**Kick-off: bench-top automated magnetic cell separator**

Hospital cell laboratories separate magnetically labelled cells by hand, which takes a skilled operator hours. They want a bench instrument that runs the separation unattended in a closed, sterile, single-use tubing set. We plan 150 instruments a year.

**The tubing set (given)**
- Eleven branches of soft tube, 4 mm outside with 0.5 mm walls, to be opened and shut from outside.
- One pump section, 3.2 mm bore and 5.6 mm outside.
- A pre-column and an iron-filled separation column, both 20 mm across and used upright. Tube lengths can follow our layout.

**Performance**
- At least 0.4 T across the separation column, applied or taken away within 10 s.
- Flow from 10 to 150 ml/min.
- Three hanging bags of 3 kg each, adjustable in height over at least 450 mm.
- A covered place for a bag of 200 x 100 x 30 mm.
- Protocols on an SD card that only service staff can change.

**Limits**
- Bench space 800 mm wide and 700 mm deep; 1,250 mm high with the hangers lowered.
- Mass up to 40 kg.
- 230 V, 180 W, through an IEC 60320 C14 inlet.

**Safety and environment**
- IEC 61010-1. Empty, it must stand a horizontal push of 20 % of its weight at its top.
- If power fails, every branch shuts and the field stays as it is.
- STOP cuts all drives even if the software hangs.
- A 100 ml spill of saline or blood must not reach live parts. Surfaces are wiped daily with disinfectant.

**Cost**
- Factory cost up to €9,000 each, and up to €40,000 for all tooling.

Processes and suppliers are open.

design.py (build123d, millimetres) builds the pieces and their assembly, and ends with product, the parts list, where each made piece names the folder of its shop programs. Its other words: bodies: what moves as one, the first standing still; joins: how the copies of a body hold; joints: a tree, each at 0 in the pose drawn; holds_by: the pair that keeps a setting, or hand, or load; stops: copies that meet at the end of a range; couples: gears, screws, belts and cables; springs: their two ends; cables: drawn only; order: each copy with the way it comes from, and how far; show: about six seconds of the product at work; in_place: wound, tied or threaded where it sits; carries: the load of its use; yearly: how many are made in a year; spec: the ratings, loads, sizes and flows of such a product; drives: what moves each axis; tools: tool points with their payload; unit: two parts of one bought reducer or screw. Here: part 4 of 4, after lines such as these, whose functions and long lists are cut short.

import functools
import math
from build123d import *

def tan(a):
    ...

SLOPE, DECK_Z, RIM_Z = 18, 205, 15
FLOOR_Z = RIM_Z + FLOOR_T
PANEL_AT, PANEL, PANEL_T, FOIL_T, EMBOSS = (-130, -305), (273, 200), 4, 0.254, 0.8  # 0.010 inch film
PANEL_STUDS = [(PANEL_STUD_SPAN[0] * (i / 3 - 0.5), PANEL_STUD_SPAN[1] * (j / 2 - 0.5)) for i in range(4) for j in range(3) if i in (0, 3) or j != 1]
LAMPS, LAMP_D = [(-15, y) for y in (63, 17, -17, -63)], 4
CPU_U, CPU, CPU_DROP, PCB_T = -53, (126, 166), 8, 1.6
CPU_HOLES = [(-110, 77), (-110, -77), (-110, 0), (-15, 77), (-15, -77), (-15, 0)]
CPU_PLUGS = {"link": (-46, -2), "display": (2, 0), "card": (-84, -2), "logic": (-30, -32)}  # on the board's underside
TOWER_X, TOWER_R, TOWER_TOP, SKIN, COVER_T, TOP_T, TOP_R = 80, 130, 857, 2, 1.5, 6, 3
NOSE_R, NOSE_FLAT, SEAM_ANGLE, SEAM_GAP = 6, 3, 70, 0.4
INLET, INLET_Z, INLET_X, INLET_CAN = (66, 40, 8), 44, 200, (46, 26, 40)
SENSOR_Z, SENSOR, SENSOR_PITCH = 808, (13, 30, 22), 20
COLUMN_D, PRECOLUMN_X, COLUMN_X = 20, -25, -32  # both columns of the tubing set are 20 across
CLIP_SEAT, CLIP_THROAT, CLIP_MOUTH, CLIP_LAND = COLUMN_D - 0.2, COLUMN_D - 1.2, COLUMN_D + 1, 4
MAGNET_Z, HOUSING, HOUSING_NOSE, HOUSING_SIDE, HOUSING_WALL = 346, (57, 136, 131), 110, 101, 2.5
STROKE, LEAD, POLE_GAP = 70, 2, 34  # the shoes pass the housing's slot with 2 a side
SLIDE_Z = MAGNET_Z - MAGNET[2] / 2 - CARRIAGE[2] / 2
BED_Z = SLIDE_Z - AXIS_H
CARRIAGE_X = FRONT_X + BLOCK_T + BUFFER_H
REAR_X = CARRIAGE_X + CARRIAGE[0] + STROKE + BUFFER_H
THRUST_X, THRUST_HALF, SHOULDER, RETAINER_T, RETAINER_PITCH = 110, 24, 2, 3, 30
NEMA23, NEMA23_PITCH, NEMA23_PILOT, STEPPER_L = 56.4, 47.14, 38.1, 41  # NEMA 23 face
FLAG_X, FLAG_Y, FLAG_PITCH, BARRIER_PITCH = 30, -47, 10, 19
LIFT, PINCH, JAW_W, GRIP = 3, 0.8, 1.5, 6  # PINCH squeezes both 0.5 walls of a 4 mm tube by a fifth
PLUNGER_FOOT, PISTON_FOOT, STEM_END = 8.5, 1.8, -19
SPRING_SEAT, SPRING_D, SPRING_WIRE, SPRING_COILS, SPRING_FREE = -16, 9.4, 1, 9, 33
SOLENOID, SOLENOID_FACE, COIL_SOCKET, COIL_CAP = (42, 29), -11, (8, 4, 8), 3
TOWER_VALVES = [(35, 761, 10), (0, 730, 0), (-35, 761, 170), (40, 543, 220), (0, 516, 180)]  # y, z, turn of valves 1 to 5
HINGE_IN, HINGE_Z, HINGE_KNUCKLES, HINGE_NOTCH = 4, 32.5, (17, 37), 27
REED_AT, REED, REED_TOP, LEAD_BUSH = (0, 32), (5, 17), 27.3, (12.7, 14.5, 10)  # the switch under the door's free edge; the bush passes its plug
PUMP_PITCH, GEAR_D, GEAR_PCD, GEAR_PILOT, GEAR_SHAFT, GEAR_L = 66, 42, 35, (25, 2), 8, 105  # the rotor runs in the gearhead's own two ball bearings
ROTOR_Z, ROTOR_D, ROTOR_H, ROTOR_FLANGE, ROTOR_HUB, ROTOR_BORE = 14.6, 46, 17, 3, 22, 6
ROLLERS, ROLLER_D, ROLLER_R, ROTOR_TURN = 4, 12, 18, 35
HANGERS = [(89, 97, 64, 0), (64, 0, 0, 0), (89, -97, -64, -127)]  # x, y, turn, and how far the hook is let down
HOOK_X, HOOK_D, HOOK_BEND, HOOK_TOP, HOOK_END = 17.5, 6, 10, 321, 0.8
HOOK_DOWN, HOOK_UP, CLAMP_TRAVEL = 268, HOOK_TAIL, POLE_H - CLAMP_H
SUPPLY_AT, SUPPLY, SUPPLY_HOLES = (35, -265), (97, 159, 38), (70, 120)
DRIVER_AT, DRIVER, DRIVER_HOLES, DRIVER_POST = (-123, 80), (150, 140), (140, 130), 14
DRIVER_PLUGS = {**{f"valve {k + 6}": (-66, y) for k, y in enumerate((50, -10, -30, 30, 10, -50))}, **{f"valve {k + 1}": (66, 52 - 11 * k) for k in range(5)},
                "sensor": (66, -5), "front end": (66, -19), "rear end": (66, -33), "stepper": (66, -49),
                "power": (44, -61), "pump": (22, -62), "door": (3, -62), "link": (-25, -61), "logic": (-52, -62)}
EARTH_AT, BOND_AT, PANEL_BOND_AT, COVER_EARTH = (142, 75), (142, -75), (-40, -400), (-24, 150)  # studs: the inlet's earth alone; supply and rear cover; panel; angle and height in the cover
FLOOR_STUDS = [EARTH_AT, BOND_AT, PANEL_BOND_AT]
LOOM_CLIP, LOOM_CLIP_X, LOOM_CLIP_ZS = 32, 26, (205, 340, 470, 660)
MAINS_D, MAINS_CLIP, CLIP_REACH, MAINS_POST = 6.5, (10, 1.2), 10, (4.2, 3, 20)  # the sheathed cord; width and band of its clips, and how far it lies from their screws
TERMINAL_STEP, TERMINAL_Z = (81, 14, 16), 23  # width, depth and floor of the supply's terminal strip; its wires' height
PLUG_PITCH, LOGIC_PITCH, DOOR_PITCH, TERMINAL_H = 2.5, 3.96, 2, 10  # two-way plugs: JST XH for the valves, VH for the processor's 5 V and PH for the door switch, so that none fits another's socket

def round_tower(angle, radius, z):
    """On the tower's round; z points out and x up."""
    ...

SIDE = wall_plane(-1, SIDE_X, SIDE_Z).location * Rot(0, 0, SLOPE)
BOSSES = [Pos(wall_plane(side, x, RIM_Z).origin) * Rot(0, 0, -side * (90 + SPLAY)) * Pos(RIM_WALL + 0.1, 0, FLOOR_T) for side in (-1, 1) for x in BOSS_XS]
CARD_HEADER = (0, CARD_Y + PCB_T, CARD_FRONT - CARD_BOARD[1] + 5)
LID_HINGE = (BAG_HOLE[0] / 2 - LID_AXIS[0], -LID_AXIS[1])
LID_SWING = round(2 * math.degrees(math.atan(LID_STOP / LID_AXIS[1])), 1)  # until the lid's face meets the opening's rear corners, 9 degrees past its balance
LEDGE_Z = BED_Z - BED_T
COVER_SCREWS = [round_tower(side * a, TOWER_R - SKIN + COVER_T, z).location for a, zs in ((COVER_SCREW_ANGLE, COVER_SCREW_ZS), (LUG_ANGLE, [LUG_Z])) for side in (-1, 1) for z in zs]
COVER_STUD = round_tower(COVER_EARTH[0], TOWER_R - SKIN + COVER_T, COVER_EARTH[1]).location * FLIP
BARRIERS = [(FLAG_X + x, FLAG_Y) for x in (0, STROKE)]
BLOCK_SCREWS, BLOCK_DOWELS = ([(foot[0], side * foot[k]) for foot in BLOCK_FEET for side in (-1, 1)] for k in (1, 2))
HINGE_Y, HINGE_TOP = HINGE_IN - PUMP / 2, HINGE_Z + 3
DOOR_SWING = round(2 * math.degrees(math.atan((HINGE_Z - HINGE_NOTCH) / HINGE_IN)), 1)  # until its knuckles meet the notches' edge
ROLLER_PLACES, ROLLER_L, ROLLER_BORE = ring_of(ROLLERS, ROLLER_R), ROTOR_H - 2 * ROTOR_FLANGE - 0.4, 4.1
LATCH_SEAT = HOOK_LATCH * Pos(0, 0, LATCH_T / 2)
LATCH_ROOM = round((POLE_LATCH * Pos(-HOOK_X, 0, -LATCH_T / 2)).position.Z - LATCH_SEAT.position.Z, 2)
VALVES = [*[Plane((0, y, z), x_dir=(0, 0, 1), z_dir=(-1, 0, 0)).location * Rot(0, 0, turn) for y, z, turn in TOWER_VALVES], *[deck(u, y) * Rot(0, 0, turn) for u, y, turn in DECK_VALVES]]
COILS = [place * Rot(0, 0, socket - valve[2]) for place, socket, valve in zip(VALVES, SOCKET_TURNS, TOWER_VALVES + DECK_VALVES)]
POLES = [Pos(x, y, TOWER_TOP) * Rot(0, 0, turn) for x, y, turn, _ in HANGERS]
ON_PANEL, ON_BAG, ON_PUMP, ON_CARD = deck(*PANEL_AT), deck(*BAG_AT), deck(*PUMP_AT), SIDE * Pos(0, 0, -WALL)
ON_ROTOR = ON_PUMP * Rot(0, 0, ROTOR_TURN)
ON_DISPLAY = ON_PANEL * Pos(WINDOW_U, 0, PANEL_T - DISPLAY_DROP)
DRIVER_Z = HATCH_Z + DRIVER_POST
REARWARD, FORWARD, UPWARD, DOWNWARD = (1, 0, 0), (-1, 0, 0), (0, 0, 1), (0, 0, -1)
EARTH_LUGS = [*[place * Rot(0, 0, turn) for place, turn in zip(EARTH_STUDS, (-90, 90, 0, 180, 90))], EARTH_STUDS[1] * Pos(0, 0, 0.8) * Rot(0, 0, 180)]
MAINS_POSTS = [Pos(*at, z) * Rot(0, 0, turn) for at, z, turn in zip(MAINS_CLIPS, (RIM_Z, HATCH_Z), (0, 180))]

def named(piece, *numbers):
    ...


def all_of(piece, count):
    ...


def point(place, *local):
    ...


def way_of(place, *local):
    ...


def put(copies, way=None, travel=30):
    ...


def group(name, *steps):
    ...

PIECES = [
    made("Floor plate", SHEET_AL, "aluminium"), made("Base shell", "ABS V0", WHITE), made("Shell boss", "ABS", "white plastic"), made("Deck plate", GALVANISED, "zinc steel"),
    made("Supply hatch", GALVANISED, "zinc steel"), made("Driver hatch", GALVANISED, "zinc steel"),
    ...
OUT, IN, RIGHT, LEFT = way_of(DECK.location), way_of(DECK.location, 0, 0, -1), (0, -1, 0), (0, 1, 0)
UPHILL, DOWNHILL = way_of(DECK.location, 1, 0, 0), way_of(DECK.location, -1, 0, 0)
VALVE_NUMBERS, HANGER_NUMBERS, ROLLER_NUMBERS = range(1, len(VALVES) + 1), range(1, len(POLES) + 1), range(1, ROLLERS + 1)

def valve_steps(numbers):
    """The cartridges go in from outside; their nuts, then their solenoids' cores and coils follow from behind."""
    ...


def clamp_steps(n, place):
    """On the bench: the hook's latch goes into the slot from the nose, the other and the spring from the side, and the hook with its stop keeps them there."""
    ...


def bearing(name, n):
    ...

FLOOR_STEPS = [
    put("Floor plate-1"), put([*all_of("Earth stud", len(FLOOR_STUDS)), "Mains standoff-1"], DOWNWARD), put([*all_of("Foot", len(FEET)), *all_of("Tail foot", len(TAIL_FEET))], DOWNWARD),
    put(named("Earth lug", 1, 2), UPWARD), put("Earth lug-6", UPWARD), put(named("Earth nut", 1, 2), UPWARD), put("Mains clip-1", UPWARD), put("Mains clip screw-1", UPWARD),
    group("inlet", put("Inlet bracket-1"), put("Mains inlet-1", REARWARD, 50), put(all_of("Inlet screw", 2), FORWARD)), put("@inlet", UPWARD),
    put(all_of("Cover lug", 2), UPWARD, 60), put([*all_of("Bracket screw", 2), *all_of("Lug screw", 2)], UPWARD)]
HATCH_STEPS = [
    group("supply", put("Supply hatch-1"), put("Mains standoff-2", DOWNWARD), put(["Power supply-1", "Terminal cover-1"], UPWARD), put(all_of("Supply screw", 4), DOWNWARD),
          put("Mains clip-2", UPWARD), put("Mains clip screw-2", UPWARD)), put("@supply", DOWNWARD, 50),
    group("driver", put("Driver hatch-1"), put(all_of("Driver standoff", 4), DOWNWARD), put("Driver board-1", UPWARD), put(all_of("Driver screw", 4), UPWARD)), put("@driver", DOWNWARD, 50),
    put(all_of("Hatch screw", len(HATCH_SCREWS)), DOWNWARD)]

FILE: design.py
BASE_STEPS = [
    put("Base shell-1"), *[put(f"Shell boss-{k + 1}", way_of(place, 1, 0, 0)) for k, place in enumerate(BOSSES)], put(all_of("Shell insert", len(BOSSES)), DOWNWARD),
    group("panel", put("Panel plate-1"), put([*all_of("Panel stud", len(PANEL_STUDS)), "Panel earth stud-1", *all_of("Processor standoff", len(CPU_HOLES)), *all_of("Display standoff", 4)], OUT), put("Window pane-1", OUT),
          put("Keypad foil-1", OUT), put(all_of("Light pipe", len(LAMPS)), OUT), put("Panel gasket-1", IN), put("Earth lug-5", IN), put("Earth nut-5", IN),
          put("Display-1", IN), put(all_of("Display screw", 4), IN), put("Processor board-1", IN), put(all_of("Processor screw", len(CPU_HOLES)), IN)),
    put("@panel", OUT), put(all_of("Panel washer", len(PANEL_STUDS)), IN, 260), put(all_of("Panel nut", len(PANEL_STUDS)), IN, 260),
    group("card", put("Card bracket-1"), put(all_of("Card standoff", 4), way_of(ON_CARD, 0, -1, 0)),
          put("Card drive-1", way_of(ON_CARD, 0, 1, 0)), put(all_of("Card drive screw", 4), way_of(ON_CARD, 0, 1, 0))), put("@card", way_of(ON_CARD, 0, 0, -1)),
    put("Side plate-1", way_of(SIDE)), put(all_of("Side plate screw", 2), way_of(SIDE)),
    group("bag", put("Bag lid-1"), put(all_of("Lid knuckle", 2), IN), put("Bag tray-1", IN), put("Lid pin-1", RIGHT), put("Lid pin-2", LEFT)), put("@bag", IN, 20),
    group("deck plate", put("Deck plate-1"), put(all_of("Deck plate nut", 4), UPWARD, 10), put("Lead bush-1", IN, 10)), put("@deck plate", DOWNWARD, 200),
    *valve_steps(VALVE_NUMBERS[len(TOWER_VALVES):]),
    group("pump", put("Pump housing-1"), put("Door switch-1", IN), put("Pump O-ring-1", IN), put("Pump seal-1", IN), put(["Pump gearmotor-1", "Pump shaft-1"], IN, 40),
          put(all_of("Sealing ring", 4), OUT, 40), put(all_of("Gearmotor screw", 4), OUT, 40),
          group("rotor", put("Pump rotor-1"), *[put(f"Pump roller-{k + 1}", way_of(ON_ROTOR, *[v / ROLLER_R for v in p], 0), 15) for k, p in enumerate(ROLLER_PLACES)], put(all_of("Roller pin", ROLLERS), OUT)),
          put("@rotor", OUT), put("Rotor washer-1", OUT), put("Rotor screw-1", OUT),
          group("door", put("Pump door-1"), put("Door magnet-1", IN)), put("@door", OUT, 45), put("Door pin-1", DOWNHILL, 40), put("Door pin-2", UPHILL, 40)),
    put("@pump", OUT, 120), put(all_of("Pump screw", 4), IN)]
SLIDE_STEPS = [
    put("Carriage-1"), put(all_of("Yoke dowel", 2), UPWARD), put(named("Carriage bush", 1, 2), FORWARD), put(named("Carriage bush", 3, 4), REARWARD), put("Flag-1", DOWNWARD), put(all_of("Flag screw", 2), DOWNWARD),
    put(["Lead screw-1", "Lead nut-1"], FORWARD, 140), put(all_of("Nut screw", 2), FORWARD),
    group("thrust", put("Thrust block-1"), put(named("Block dowel", 3, 4), DOWNWARD),
          put(bearing("Screw bearing", 2), REARWARD), put(bearing("Screw bearing", 3), REARWARD), put("Bearing retainer-1", REARWARD), put(all_of("Retainer screw", 2), REARWARD)),
    put("@thrust", REARWARD, 40), put("Screw lock nut-1", REARWARD), put("Coupling-1", REARWARD), put(all_of("Guide rod", 2), REARWARD, 100),
    group("motor", put("Motor plate-1"), put(named("Block dowel", 5, 6), DOWNWARD),
          put(named("Buffer", 3, 4), FORWARD), put(["Stepper-1", "Stepper rotor-1"], REARWARD), put(all_of("Stepper screw", 4), REARWARD, 60)), put("@motor", REARWARD),
    put(all_of("Coupling screw", 2), UPWARD), put(bearing("Screw bearing", 1), FORWARD),
    group("front", put("Front block-1"), put(named("Block dowel", 1, 2), DOWNWARD), put("Web dowel-1", FORWARD), put(named("Buffer", 1, 2), REARWARD)), put("@front", FORWARD),
    group("bed", put("Slide bed-1"), put(all_of("Light barrier", 2), UPWARD), put(all_of("Barrier screw", 4), UPWARD)), put("@bed", DOWNWARD), put(all_of("Block screw", 6), DOWNWARD),
    put(named("Rod set screw", 1, 3), RIGHT), put(named("Rod set screw", 2, 4), LEFT),
    group("yoke", put("Yoke back-1"), put(all_of("Cheek dowel", 2), FORWARD),
          *[step for n, way in ((1, LEFT), (2, RIGHT)) for step in (
              group(f"cheek {n}", put(f"Yoke cheek-{n}"), put(f"Magnet-{n}", way), put(f"Pole shoe-{n}", way), put(named("Shoe screw", 2 * n - 1, 2 * n), way, 40)), put(f"@cheek {n}", FORWARD))],
          put(all_of("Cheek screw", 4), REARWARD)),
    put("@yoke", UPWARD), put(all_of("Yoke screw", 2), DOWNWARD, 80)]
TOWER_STEPS = [
    put("Tower shell-1"), put("Tower top-1", UPWARD), put("Right cover strip-1", way_of(round_tower(-SEAM_ANGLE, 0, 0).location, 0, 0, -1)), put("Left cover strip-1", way_of(round_tower(SEAM_ANGLE, 0, 0).location, 0, 0, -1)),
    put(all_of("Pole", 3), UPWARD), put(all_of("Pole washer", 3), DOWNWARD), put(all_of("Pole screw", 3), DOWNWARD),
    group("frame", put("Tower frame-1"), put(all_of("Frame nut", 4), UPWARD), put(all_of("Loom clip", len(LOOM_CLIP_ZS)), RIGHT),
          put("Ledge-1", LEFT), put("Ledge-2", RIGHT), put(named("Ledge screw", 1, 2), RIGHT), put(named("Ledge screw", 3, 4), LEFT)), put("@frame", REARWARD, 220),
    group("housing", put("Magnet housing-1"), put(all_of("Housing insert", 4), REARWARD), put("Column clip-1", FORWARD, 60)),
    put(["Housing gasket-1", "Sensor gasket-1"], FORWARD), put("@housing", FORWARD), put(all_of("Housing screw", 4), REARWARD),
    group("holder", put("Pre-column holder-1"), put(all_of("Holder insert", 2), REARWARD)), put("@holder", FORWARD), put(all_of("Holder screw", 2), REARWARD),
    put("Liquid sensor-1", FORWARD), put(all_of("Sensor screw", 2), REARWARD), *valve_steps(VALVE_NUMBERS[:len(TOWER_VALVES)]),
    group("slide", *SLIDE_STEPS), put("@slide", REARWARD, 220), put(all_of("Bed screw", 4), UPWARD),
    *[step for n in HANGER_NUMBERS for step in (group(f"well {n}", put(f"Hook bush-{n}"), put(f"Hook well-{n}", DOWNWARD, 12)), {**put(f"@well {n}"), "path": [[0, 0, -18], [TOWER_R + 50, 0, 0]]})],
    put("Cover seal-1", REARWARD)]


def cores(d, finishes, *corners, ends=(0, 0)):
    """Cores side by side along straight runs, with bends of four times their joint width; at the ends they part to their terminals."""
    spots = [Vector(c) for c in corners]
    ways = [(b - a).normalized() for a, b in zip(spots, spots[1:])]
    beside = Plane((0, 0, 0), z_dir=ways[0]).x_dir
    through = [(spots[0], ways[0], beside)]
    for spot, before, after in zip(spots[1:], ways, ways[1:]):
        reach = 4 * d * len(finishes) * tan(before.get_angle(after) / 2)
        through.append((spot - before * reach, before, beside))
        beside = beside.rotate(Axis((0, 0, 0), before.cross(after)), before.get_angle(after))
        through.append((spot + after * reach, after, beside))
    through.append((spots[-1], ways[-1], beside))
    pitches = [ends[0], *[d + 0.1] * (len(through) - 2), ends[1]]
    return [{"d": d, "finish": finish, "through": [["frame", [round(v, 2) for v in spot + beside * pitch * (k - (len(finishes) - 1) / 2)], [round(v, 4) for v in way]]
                                                   for (spot, way, beside), pitch in zip(through, pitches)]} for k, finish in enumerate(finishes)]


def cable(d, finish, *corners):
    return cores(d, [finish], *corners)[0]


def pair(*corners, apart, pitch=PLUG_PITCH):
    return cores(1.4, ["red plastic", "black plastic"], *corners, ends=(pitch, apart))


def plug(name, z=DRIVER_Z + PCB_T):
    return (DRIVER_AT[0] + DRIVER_PLUGS[name][0], DRIVER_AT[1] + DRIVER_PLUGS[name][1], z)


def cpu_plug(name, below=0):
    return point(ON_PANEL, *CPU_PLUGS[name], PANEL_T - CPU_DROP - PCB_T - below)


def into_tower(name, z, y, x):
    """From a plug on the driver board through the windows of deck plate and frame."""
    return [plug(name), plug(name, z), (-40, y, z), (x, y, z)]


def up_tower(name, k, z):
    """On up the frame's left front corner, beside the magnet's way."""
    x, y = LOOM_X + LOOM_PITCH * k, 58 - LOOM_PITCH * k
    return [*into_tower(name, 100 - LOOM_PITCH * k, y, x), (x, LOOM_Y, 170), (x, LOOM_Y, z)]


def tower_valve_lead(n, k, over=0):
    """To the socket's outer face, from the side or from so far above it."""
    x, y, z = point(COILS[n - 1], 0, SOLENOID[0] / 2 + COIL_SOCKET[1], SOLENOID_FACE - SOLENOID[1] + COIL_SOCKET[2] / 2)
    return pair(*up_tower(f"valve {n}", k, z + over), *[(x, y, z + over)] * bool(over), (x, y, z), apart=PLUG_PITCH)


def deck_valve_lead(n):
    end = COILS[n - 1] * Pos(0, SOLENOID[0] / 2, SOLENOID_FACE - SOLENOID[1])
    return pair(plug(f"valve {n}"), plug(f"valve {n}", 56), point(end, 0, 0, -20), point(end), apart=PLUG_PITCH)


def terminal(k):
    return (SUPPLY_AT[0] + 30 - 10 * k, SUPPLY_AT[1] + SUPPLY[1] / 2 - TERMINAL_STEP[1], RIM_Z + TERMINAL_Z)


def to_supply(k):
    """The last corners of a wire to the supply's terminal k."""
    x, _, z = terminal(k)
    return [(x, -150 + 4 * k, z), terminal(k)]


def mains_cord():
    """The sheath runs through both clips, and its two cores part at both ends."""
    (x1, _, z1), (x2, y2, z2) = (point(place, CLIP_REACH, 0, MAINS_POST[2] + MAINS_D / 2 + MAINS_CLIP[1]) for place in MAINS_POSTS)
    y1, turn, last = -6, y2 + 33, y2 - 8
    ends = [(finish, start, end, way) for k, (finish, side) in enumerate((("brown plastic", 1), ("blue plastic", -1))) for start, end, way in (
        ((CAN_X, y1 - 6 * side, z1), (CAN_X - 19, y1 - 1.3 * side, z1), FORWARD), ((x2 + 1.3 * side, last, z2), terminal(k), RIGHT))]
    return [cable(MAINS_D, "black plastic", (CAN_X - 19, y1, z1), (x1, y1, z1), (x1, turn, z1), (x2, turn, z2), (x2, last, z2)),
            *[{"d": 2.5, "finish": finish, "through": [["frame", list(spot), list(way)] for spot in (start, end)]} for finish, start, end, way in ends]]


def from_lug(n, reach):
    """A wire's end in the barrel of earth lug n, and its first corner."""
    return [point(EARTH_LUGS[n - 1], x, 0, 2) for x in (15, reach)]


# Mains, 100 to 240 V, 180 VA: inlet with fuses and two-pole switch -> L and N in a sheathed cord H05VV-F 2 x 1, clamped near both ends, from insulated receptacles to the supply's covered terminals;
#   PE to a stud of its own in the floor plate, from a second stud to the supply and the rear cover, and from a third to the panel plate.
# 24 V, 6.3 A, from the supply to the driver board's fused terminal, and through its stop relay to all drives: eleven solenoids, each on a transistor, a 0.75 A resettable fuse and a pair of leads,
#   pulled in one at a time and while the magnet stands, with 3 A for 0.1 s, and held by pulses that draw a mean of 0.15 A; with ten held and the pump running that is 6.1 A at most;
#   the pump's gear motor at 1.3 A on the door's 10 A relay, a T1.6 A fuse and a reversing bridge that limits it to 3.3 A, and to 1.3 A while a valve is pulled in, in a six-core lead with its encoder and a 10 A plug;
#   the stepper at 1.5 A on a driver module, in a four-core lead.
# 5 V, 1 A, from the driver board's converter: both light barriers and the liquid sensor on three-core leads, and on a pair of leads the processor board,
#   which commands the drives over the link ribbon and feeds the display (parallel) and the SD card drive (SPI) through their ribbons.
# The door switch feeds the coil of the door's relay; the processor reads both coil and contact, and so sees a welded one. The STOP key opens a closed loop in the link. That, a broken wire, low 5 V or 0.1 s without the processor's pulses
#   clears a latch, which drops the stop relay and turns all drivers off until the processor arms it anew; it is clear at switch-on. There are no brakes and no fan.
GREY, RIBBON, EARTH = "grey plastic", "light grey plastic", "#7fae2b plastic"
LOOM_X, LOOM_Y, LOOM_PITCH, CAN_X = 14, 78, 4, INLET_X - INLET_CAN[2]
CABLES = [  # the leads to both hatches, the panel's earth and the rear cover's are 200 longer than their ways, so that these can be laid aside; the mains cord's slack lies between its clips
    *mains_cord(),
    cable(2.5, EARTH, (CAN_X, 12, 40), (EARTH_AT[0], 12, 40), *from_lug(1, 35)[::-1]),
    cable(2.5, EARTH, *from_lug(6, 28), (BOND_AT[0] - 28, -150, FLOOR_Z + 3), *[(terminal(2)[0], y, z) for y, z in ((-150, FLOOR_Z + 3), (-165, FLOOR_Z + 3), (-178, terminal(2)[2]))], terminal(2)),
    cable(2.5, EARTH, *from_lug(2, 35), (BOND_AT[0], BOND_AT[1] + 35, 100), *from_lug(4, 50)[::-1]),
    cable(2.5, EARTH, *from_lug(3, 40), (PANEL_BOND_AT[0] + 40, PANEL_BOND_AT[1], 100), point(EARTH_LUGS[4], 40, 0, 45), *from_lug(5, 40)[::-1]),
    *[cable(2.5, finish, *to_supply(k)[::-1], (plug("power")[0] + side, -150 + 4 * k, 56), Vector(plug("power", 56)) + (side, 0, 0), Vector(plug("power")) + (side, 0, TERMINAL_H))
      for k, side, finish in ((5, 2.5, "red plastic"), (6, -2.5, "black plastic"))],
    *[core for n in VALVE_NUMBERS[len(TOWER_VALVES):] for core in deck_valve_lead(n)],
    *tower_valve_lead(1, 0), *tower_valve_lead(2, 1), *tower_valve_lead(3, 2, 14), *tower_valve_lead(4, 3), *tower_valve_lead(5, 4),
    cable(3, GREY, *up_tower("sensor", 5, SENSOR_Z), (LOOM_X + 5 * LOOM_PITCH, 0, SENSOR_Z), (0, 0, SENSOR_Z)),
    *[cable(3, GREY, *into_tower(name, z, y, x), (x, FLAG_Y, 170), (x, FLAG_Y, BED_Z)) for name, z, y, (x, _) in zip(("front end", "rear end"), (74, 68), (28, 20), BARRIERS)],
    cable(4, GREY, *into_tower("stepper", 60, 6, 80), (80, 6, LEDGE_Z - 5), (REAR_X + 35, 6, LEDGE_Z - 5), (REAR_X + 35, 6, SLIDE_Z - NEMA23 / 2 + 2)),
    cable(4.5, GREY, plug("pump"), plug("pump", 80), (plug("pump")[0], -40, 80), point(ON_PUMP, 0, 52, 7 - GEAR_L), point(ON_PUMP, 0, 15, 7 - GEAR_L)),
    *pair(plug("door"), plug("door", 95), (plug("door")[0], -32, 95), point(ON_PUMP, *REED_AT, -60), point(ON_PUMP, *REED_AT, REED_TOP - REED[1]), apart=2, pitch=DOOR_PITCH),
    *pair(plug("logic"), plug("logic", 52), cpu_plug("logic", 95)[:2] + [52], cpu_plug("logic", 40), cpu_plug("logic"), apart=LOGIC_PITCH, pitch=LOGIC_PITCH),
    cable(1.3, RIBBON, plug("link"), plug("link", 62), cpu_plug("link", 85)[:2] + [62], cpu_plug("link", 40), cpu_plug("link")),
    cable(1.3, RIBBON, cpu_plug("display"), cpu_plug("display", 28), point(ON_DISPLAY, -30, 0, -PCB_T - 24), point(ON_DISPLAY, -30, 0, -PCB_T - 9)),
    cable(1.3, RIBBON, cpu_plug("card"), cpu_plug("card", 20), *[point(ON_CARD * Pos(CARD_HEADER), 0, y, 0) for y in (20, 9)])]

product = {
    "name": "Magnetic cell separator",
    "yearly": 150,
    "pieces": {name: piece for entry in PIECES for name, piece in entry.items()},
    "bodies": {
        "frame": ["Floor plate-1"],
        "carriage": ["Carriage-1", *all_of("Carriage bush", 4), "Lead nut-1", *all_of("Nut screw", 2), "Flag-1", *all_of("Flag screw", 2), "Yoke back-1", *all_of("Yoke screw", 2), *all_of("Yoke dowel", 2), *all_of("Yoke cheek", 2),
                     *all_of("Cheek screw", 4), *all_of("Cheek dowel", 2), *all_of("Magnet", 2), *all_of("Pole shoe", 2), *all_of("Shoe screw", 4)],
        "lead screw": ["Lead screw-1", *all_of("Screw bearing inner", 3), "Screw lock nut-1", "Coupling-1", *all_of("Coupling screw", 2), "Stepper rotor-1"],
        "rotor": ["Pump rotor-1", "Pump shaft-1", *all_of("Roller pin", ROLLERS), "Rotor washer-1", "Rotor screw-1"],
        **{f"roller {n}": [f"Pump roller-{n}"] for n in ROLLER_NUMBERS},
        "door": ["Pump door-1", "Door magnet-1"],
        "lid": ["Bag lid-1", *all_of("Lid knuckle", 2), *all_of("Lid pin", 2)],
        **{f"plunger {n}": [f"{piece}-{n}" for piece in ("Valve plunger", "Plunger O-ring", "Valve button", "Armature")] for n in VALVE_NUMBERS},
        **{f"clamp {n}": [f"{piece}-{n}" for piece in ("Hanger clamp", "Pole latch", "Hook latch", "Latch button")] for n in HANGER_NUMBERS},
        **{f"hook {n}": [f"{piece}-{n}" for piece in ("Hook", "Hook washer", "Hook screw")] for n in HANGER_NUMBERS}},
    "joins": [
        *[[copy, "Floor plate-1", "press"] for copy in [*all_of("Earth stud", len(FLOOR_STUDS)), "Mains standoff-1"]], *[[copy, "Driver hatch-1", "press"] for copy in all_of("Driver standoff", 4)], ["Cover stud-1", "Rear cover-1", "press"],
        ["Mains standoff-2", "Supply hatch-1", "press"], *[[copy, "Card bracket-1", "press"] for copy in all_of("Card standoff", 4)], *[[copy, "Tower frame-1", "glue"] for copy in all_of("Loom clip", len(LOOM_CLIP_ZS))],
        *[[copy, "Base shell-1", "glue"] for copy in [*all_of("Shell boss", len(BOSSES)), "Card bracket-1", "Bag tray-1"]],
        *[[f"Shell insert-{k + 1}", f"Shell boss-{k + 1}", "press"] for k in range(len(BOSSES))],  # melted in
        *[[copy, "Deck plate-1", "press"] for copy in all_of("Deck plate nut", 4)], *[[copy, "Tower frame-1", "press"] for copy in all_of("Frame nut", 4)],
        *[join for n in (1, 2) for join in ([f"Lid knuckle-{n}", "Bag lid-1", "glue"], [f"Lid pin-{n}", f"Lid knuckle-{n}", "press"], [f"Door pin-{n}", "Pump housing-1", "press"])],
        *[[copy, "Panel plate-1", "press"] for copy in [*all_of("Panel stud", len(PANEL_STUDS)), "Panel earth stud-1", *all_of("Processor standoff", len(CPU_HOLES)), *all_of("Display standoff", 4)]],
        *[[copy, "Panel plate-1", "glue"] for copy in all_of("Light pipe", len(LAMPS))], ["Lead bush-1", "Deck plate-1", "press"],  # the bush snaps in by barbs that aren't drawn
        ["Keypad foil-1", "Panel plate-1", "glue"], ["Window pane-1", "Panel plate-1", "glue"], ["Panel gasket-1", "Panel plate-1", "glue"],
        ["Cover seal-1", "Tower top-1", "glue"], ["Tower seal-1", "Tower shell-1", "glue"], ["Tower seal-1", "Base shell-1", "glue"], ["Column clip-1", "Magnet housing-1", "glue"],
        ["Housing gasket-1", "Tower shell-1", "glue"], ["Sensor gasket-1", "Tower shell-1", "glue"],
        ["Pump seal-1", "Pump housing-1", "press"],  # the seal is drawn at its nominal size
        *[[copy, "Pump rotor-1", "press"] for copy in all_of("Roller pin", ROLLERS)], ["Door switch-1", "Pump housing-1", "glue"], ["Door magnet-1", "Pump door-1", "glue"],
        *[[copy, "Tower shell-1", "weld"] for copy in ("Tower top-1", "Right cover strip-1", "Left cover strip-1")],  # TIG, ground flush before painting
        *[[copy, "Magnet housing-1", "press"] for copy in all_of("Housing insert", 4)], *[[copy, "Pre-column holder-1", "press"] for copy in all_of("Holder insert", 2)],  # melted in
        *[[f"Hook well-{n}", f"Hook bush-{n}", "press"] for n in HANGER_NUMBERS],
        *[[f"Block dowel-{k + 1}", f"{('Front block', 'Thrust block', 'Motor plate')[k // 2]}-1", "press"] for k in range(len(BLOCK_DOWELS))], ["Web dowel-1", "Front block-1", "press"],
        *[[copy, "Carriage-1", "press"] for copy in all_of("Yoke dowel", 2)],
        *[[copy, "Carriage-1", "press"] for copy in all_of("Carriage bush", 4)],  # sold oversize for their H7 seats and drawn as fitted
        *[[f"Buffer-{n}", "Front block-1" if n < 3 else "Motor plate-1", "glue"] for n in (1, 2, 3, 4)],
        ["Screw bearing inner-1", "Lead screw-1", "press"],  # the k5 journal is drawn at its nominal size
        *[join for n in (1, 2) for join in ([f"Cheek dowel-{n}", "Yoke back-1", "press"], [f"Magnet-{n}", f"Yoke cheek-{n}", "glue"], [f"Pole shoe-{n}", f"Magnet-{n}", "glue"])],
        *[join for n in VALVE_NUMBERS for join in ([f"Anvil pin-{n}", f"Valve head-{n}", "press"], [f"Valve button-{n}", f"Valve plunger-{n}", "press"])]],
    "joints": [
        {"name": "magnet", "type": "slide", "on": "frame", "moves": "carriage", "at": [CARRIAGE_X, 0, SLIDE_Z], "axis": REARWARD, "range": [0, STROKE]},
        {"name": "magnet screw", "type": "hinge", "on": "frame", "moves": "lead screw", "at": [THRUST_X, 0, SLIDE_Z], "axis": REARWARD},
        {"name": "pump", "type": "hinge", "on": "frame", "moves": "rotor", "at": point(ON_PUMP), "axis": OUT},
        *[{"name": f"roller {k + 1}", "type": "hinge", "on": "rotor", "moves": f"roller {k + 1}", "at": point(ON_ROTOR, *p, ROTOR_Z + ROTOR_H / 2), "axis": OUT} for k, p in enumerate(ROLLER_PLACES)],
        {"name": "pump door", "type": "hinge", "on": "frame", "moves": "door", "at": point(ON_PUMP, 0, HINGE_Y, HINGE_Z), "axis": UPHILL, "range": [0, DOOR_SWING], "holds_by": "hand"},
        {"name": "bag lid", "type": "hinge", "on": "frame", "moves": "lid", "at": point(ON_BAG, LID_HINGE[0], 0, LID_HINGE[1]), "axis": LEFT, "range": [0, LID_SWING], "holds_by": "hand"},
        *[{"name": f"valve {n}", "type": "slide", "on": "frame", "moves": f"plunger {n}", "at": point(place), "axis": way_of(place, 0, 0, -1), "range": [0, LIFT]} for n, place in zip(VALVE_NUMBERS, VALVES)],
        *[joint for n, place, hanger in zip(HANGER_NUMBERS, POLES, HANGERS) for joint in (
            {"name": f"hanger {n}", "type": "slide", "on": "frame", "moves": f"clamp {n}", "at": point(place), "axis": UPWARD, "range": [0, CLAMP_TRAVEL], "holds_by": [f"Pole latch-{n}", f"Pole-{n}"]},
            {"name": f"hook {n}", "type": "slide", "on": f"clamp {n}", "moves": f"hook {n}", "at": point(place, -HOOK_X, 0, 0), "axis": UPWARD, "range": [-HOOK_DOWN - hanger[3], HOOK_UP - hanger[3]],
             "holds_by": [f"Hook latch-{n}", f"Hook-{n}"]})]],
    "stops": [
        {"joint": "magnet", "at": 0, "between": ["Carriage-1", "Buffer-1"]}, {"joint": "magnet", "at": STROKE, "between": ["Carriage-1", "Buffer-3"]},
        *[{"joint": "pump door", "at": at, "between": ["Pump door-1", "Pump housing-1"]} for at in (0, DOOR_SWING)],
        {"joint": "bag lid", "at": 0, "between": ["Bag lid-1", "Bag tray-1"]}, {"joint": "bag lid", "at": LID_SWING, "between": ["Bag lid-1", "Base shell-1"]},
        *[{"joint": f"valve {n}", "at": at, "between": [f"{moving}-{n}", f"{fixed}-{n}"]} for n in VALVE_NUMBERS for at, moving, fixed in ((0, "Valve plunger", "Anvil pin"), (LIFT, "Armature", "Solenoid"))],
        *[stop for n in HANGER_NUMBERS for stop in ({"joint": f"hanger {n}", "at": 0, "between": [f"Hanger clamp-{n}", "Tower top-1"]}, {"joint": f"hanger {n}", "at": CLAMP_TRAVEL, "between": [f"Hanger clamp-{n}", f"Pole cap-{n}"]})],
        *[{"joint": f"hook {n}", "at": at - hanger[3], "between": [f"{piece}-{n}", f"Hanger clamp-{n}"]} for n, hanger in zip(HANGER_NUMBERS, HANGERS) for at, piece in ((-HOOK_DOWN, "Hook"), (HOOK_UP, "Hook washer"))]],
    "couples": [{"follows": "magnet screw", "drive": "magnet", "ratio": -360 / LEAD, "between": ["Lead screw-1", "Lead nut-1"], "unit": True}],
    "springs": [
        *[{"copy": f"Valve spring-{n}", "from": ["frame", point(place, 0, 0, SPRING_SEAT)], "to": [f"plunger {n}", point(place, 0, 0, PISTON_FOOT)]} for n, place in zip(VALVE_NUMBERS, VALVES)],
        *[{"copy": f"Latch spring-{n}", "from": [f"clamp {n}", point(place * LATCH_SEAT)], "to": [f"clamp {n}", point(place * LATCH_SEAT, 0, 0, LATCH_ROOM)]} for n, place in zip(HANGER_NUMBERS, POLES)]],  # seated on the two latches, and squeezed further as they rock
    "drives": [
        {"joint": "magnet", "by": ["Stepper-1", "Stepper rotor-1"], "rated": 300, "peak": 360, "speed": 10, "brake": False},  # 0.33 and 0.4 N m at 300 rpm, through a self-locking screw
        {"joint": "pump", "by": ["Pump gearmotor-1", "Pump shaft-1"], "rated": 1, "peak": 2.5, "speed": 1200, "brake": False},  # 1 ml a turn: 5 to 200 ml a minute
        *[{"joint": f"valve {n}", "by": [f"Solenoid-{n}", f"Armature-{n}"], "rated": 55, "peak": 80, "speed": 30, "brake": False} for n in VALVE_NUMBERS]],  # against 25 to 30 N of spring and 3 N of seal: the pulse gives 68 N at the full gap, 55 N with the coil 35 K warm; the held coil gives over 41 N with the armature seated
    "tools": [{"on": f"Hook-{n}", "at": point(place, -HOOK_X - 47, 0, HOOK_TOP - 33 + hanger[3]), "payload_kg": 3} for n, place, hanger in zip(HANGER_NUMBERS, POLES, HANGERS)],
    "carries": [{"on": [f"Hook-{n}"], "newtons": 30} for n in HANGER_NUMBERS],
    "cables": CABLES,
    "order": [
        *FLOOR_STEPS, group("base", *BASE_STEPS), put("@base", UPWARD, 120), put([*all_of("Shell screw", len(BOSSES)), *all_of("Deck plate screw", 4)], DOWNWARD),
        *[{**put(copy), "path": [[0, 0, 20], [0, 70, 0], [0, 0, -70]]} for copy in ("Earth lug-3", "Earth nut-3")],  # through the supply's opening
        group("tower", *TOWER_STEPS), put("@tower", UPWARD, 260), put(all_of("Frame screw", 4), DOWNWARD), {**put("Tower seal-1"), "in_place": "poured"}, *HATCH_STEPS,
        group("cover", put("Rear cover-1"), put("Cover stud-1", way_of(COVER_STUD, 0, 0, -1)), put("Earth lug-4", way_of(COVER_STUD)), put("Earth nut-4", way_of(COVER_STUD))),
        put("@cover", REARWARD, 120), *[put(f"Cover screw-{k + 1}", way_of(place)) for k, place in enumerate(COVER_SCREWS)],
        *[step for n, place in zip(HANGER_NUMBERS, POLES) for step in clamp_steps(n, place)],
        put(all_of("Pole cap", 3), UPWARD), put(all_of("Cap screw", 3), UPWARD)],
    "show": [
        {"move": {"pump door": 100, "bag lid": 100, "hanger 1": 150, "hanger 2": 190, "hook 3": -HANGERS[2][3], "magnet": STROKE}, "seconds": 1.5},
        {"move": {"pump": 360, "magnet": 0, "bag lid": 0, "pump door": 0}, "seconds": 1.5},
        {"move": {"pump": 1080, **{f"valve {n}": LIFT for n in (2, 5, 8, 10)}}, "seconds": 1.5, "steady": True},
        {"move": {"pump": 1800, "magnet": STROKE, **{f"valve {n}": 0 for n in (2, 5, 10)}, **{f"valve {n}": LIFT for n in (1, 4, 7, 11)}}, "seconds": 1.5, "steady": True},
        {"move": {"pump": 2160, **{f"valve {n}": 0 for n in (1, 4, 7, 11)}, **{f"valve {n}": LIFT for n in (3, 6, 9)}}, "seconds": 0.8, "steady": True}],
    "spec": {"size": [690, 769, None], "grams": 35000, "volts": 230, "watts": 180, "loads": [{"on": "Column clip-1", "newtons": 95, "way": REARWARD, "at": [COLUMN_X + CLIP_SEAT / 2, 0, MAGNET_Z]}]},
}
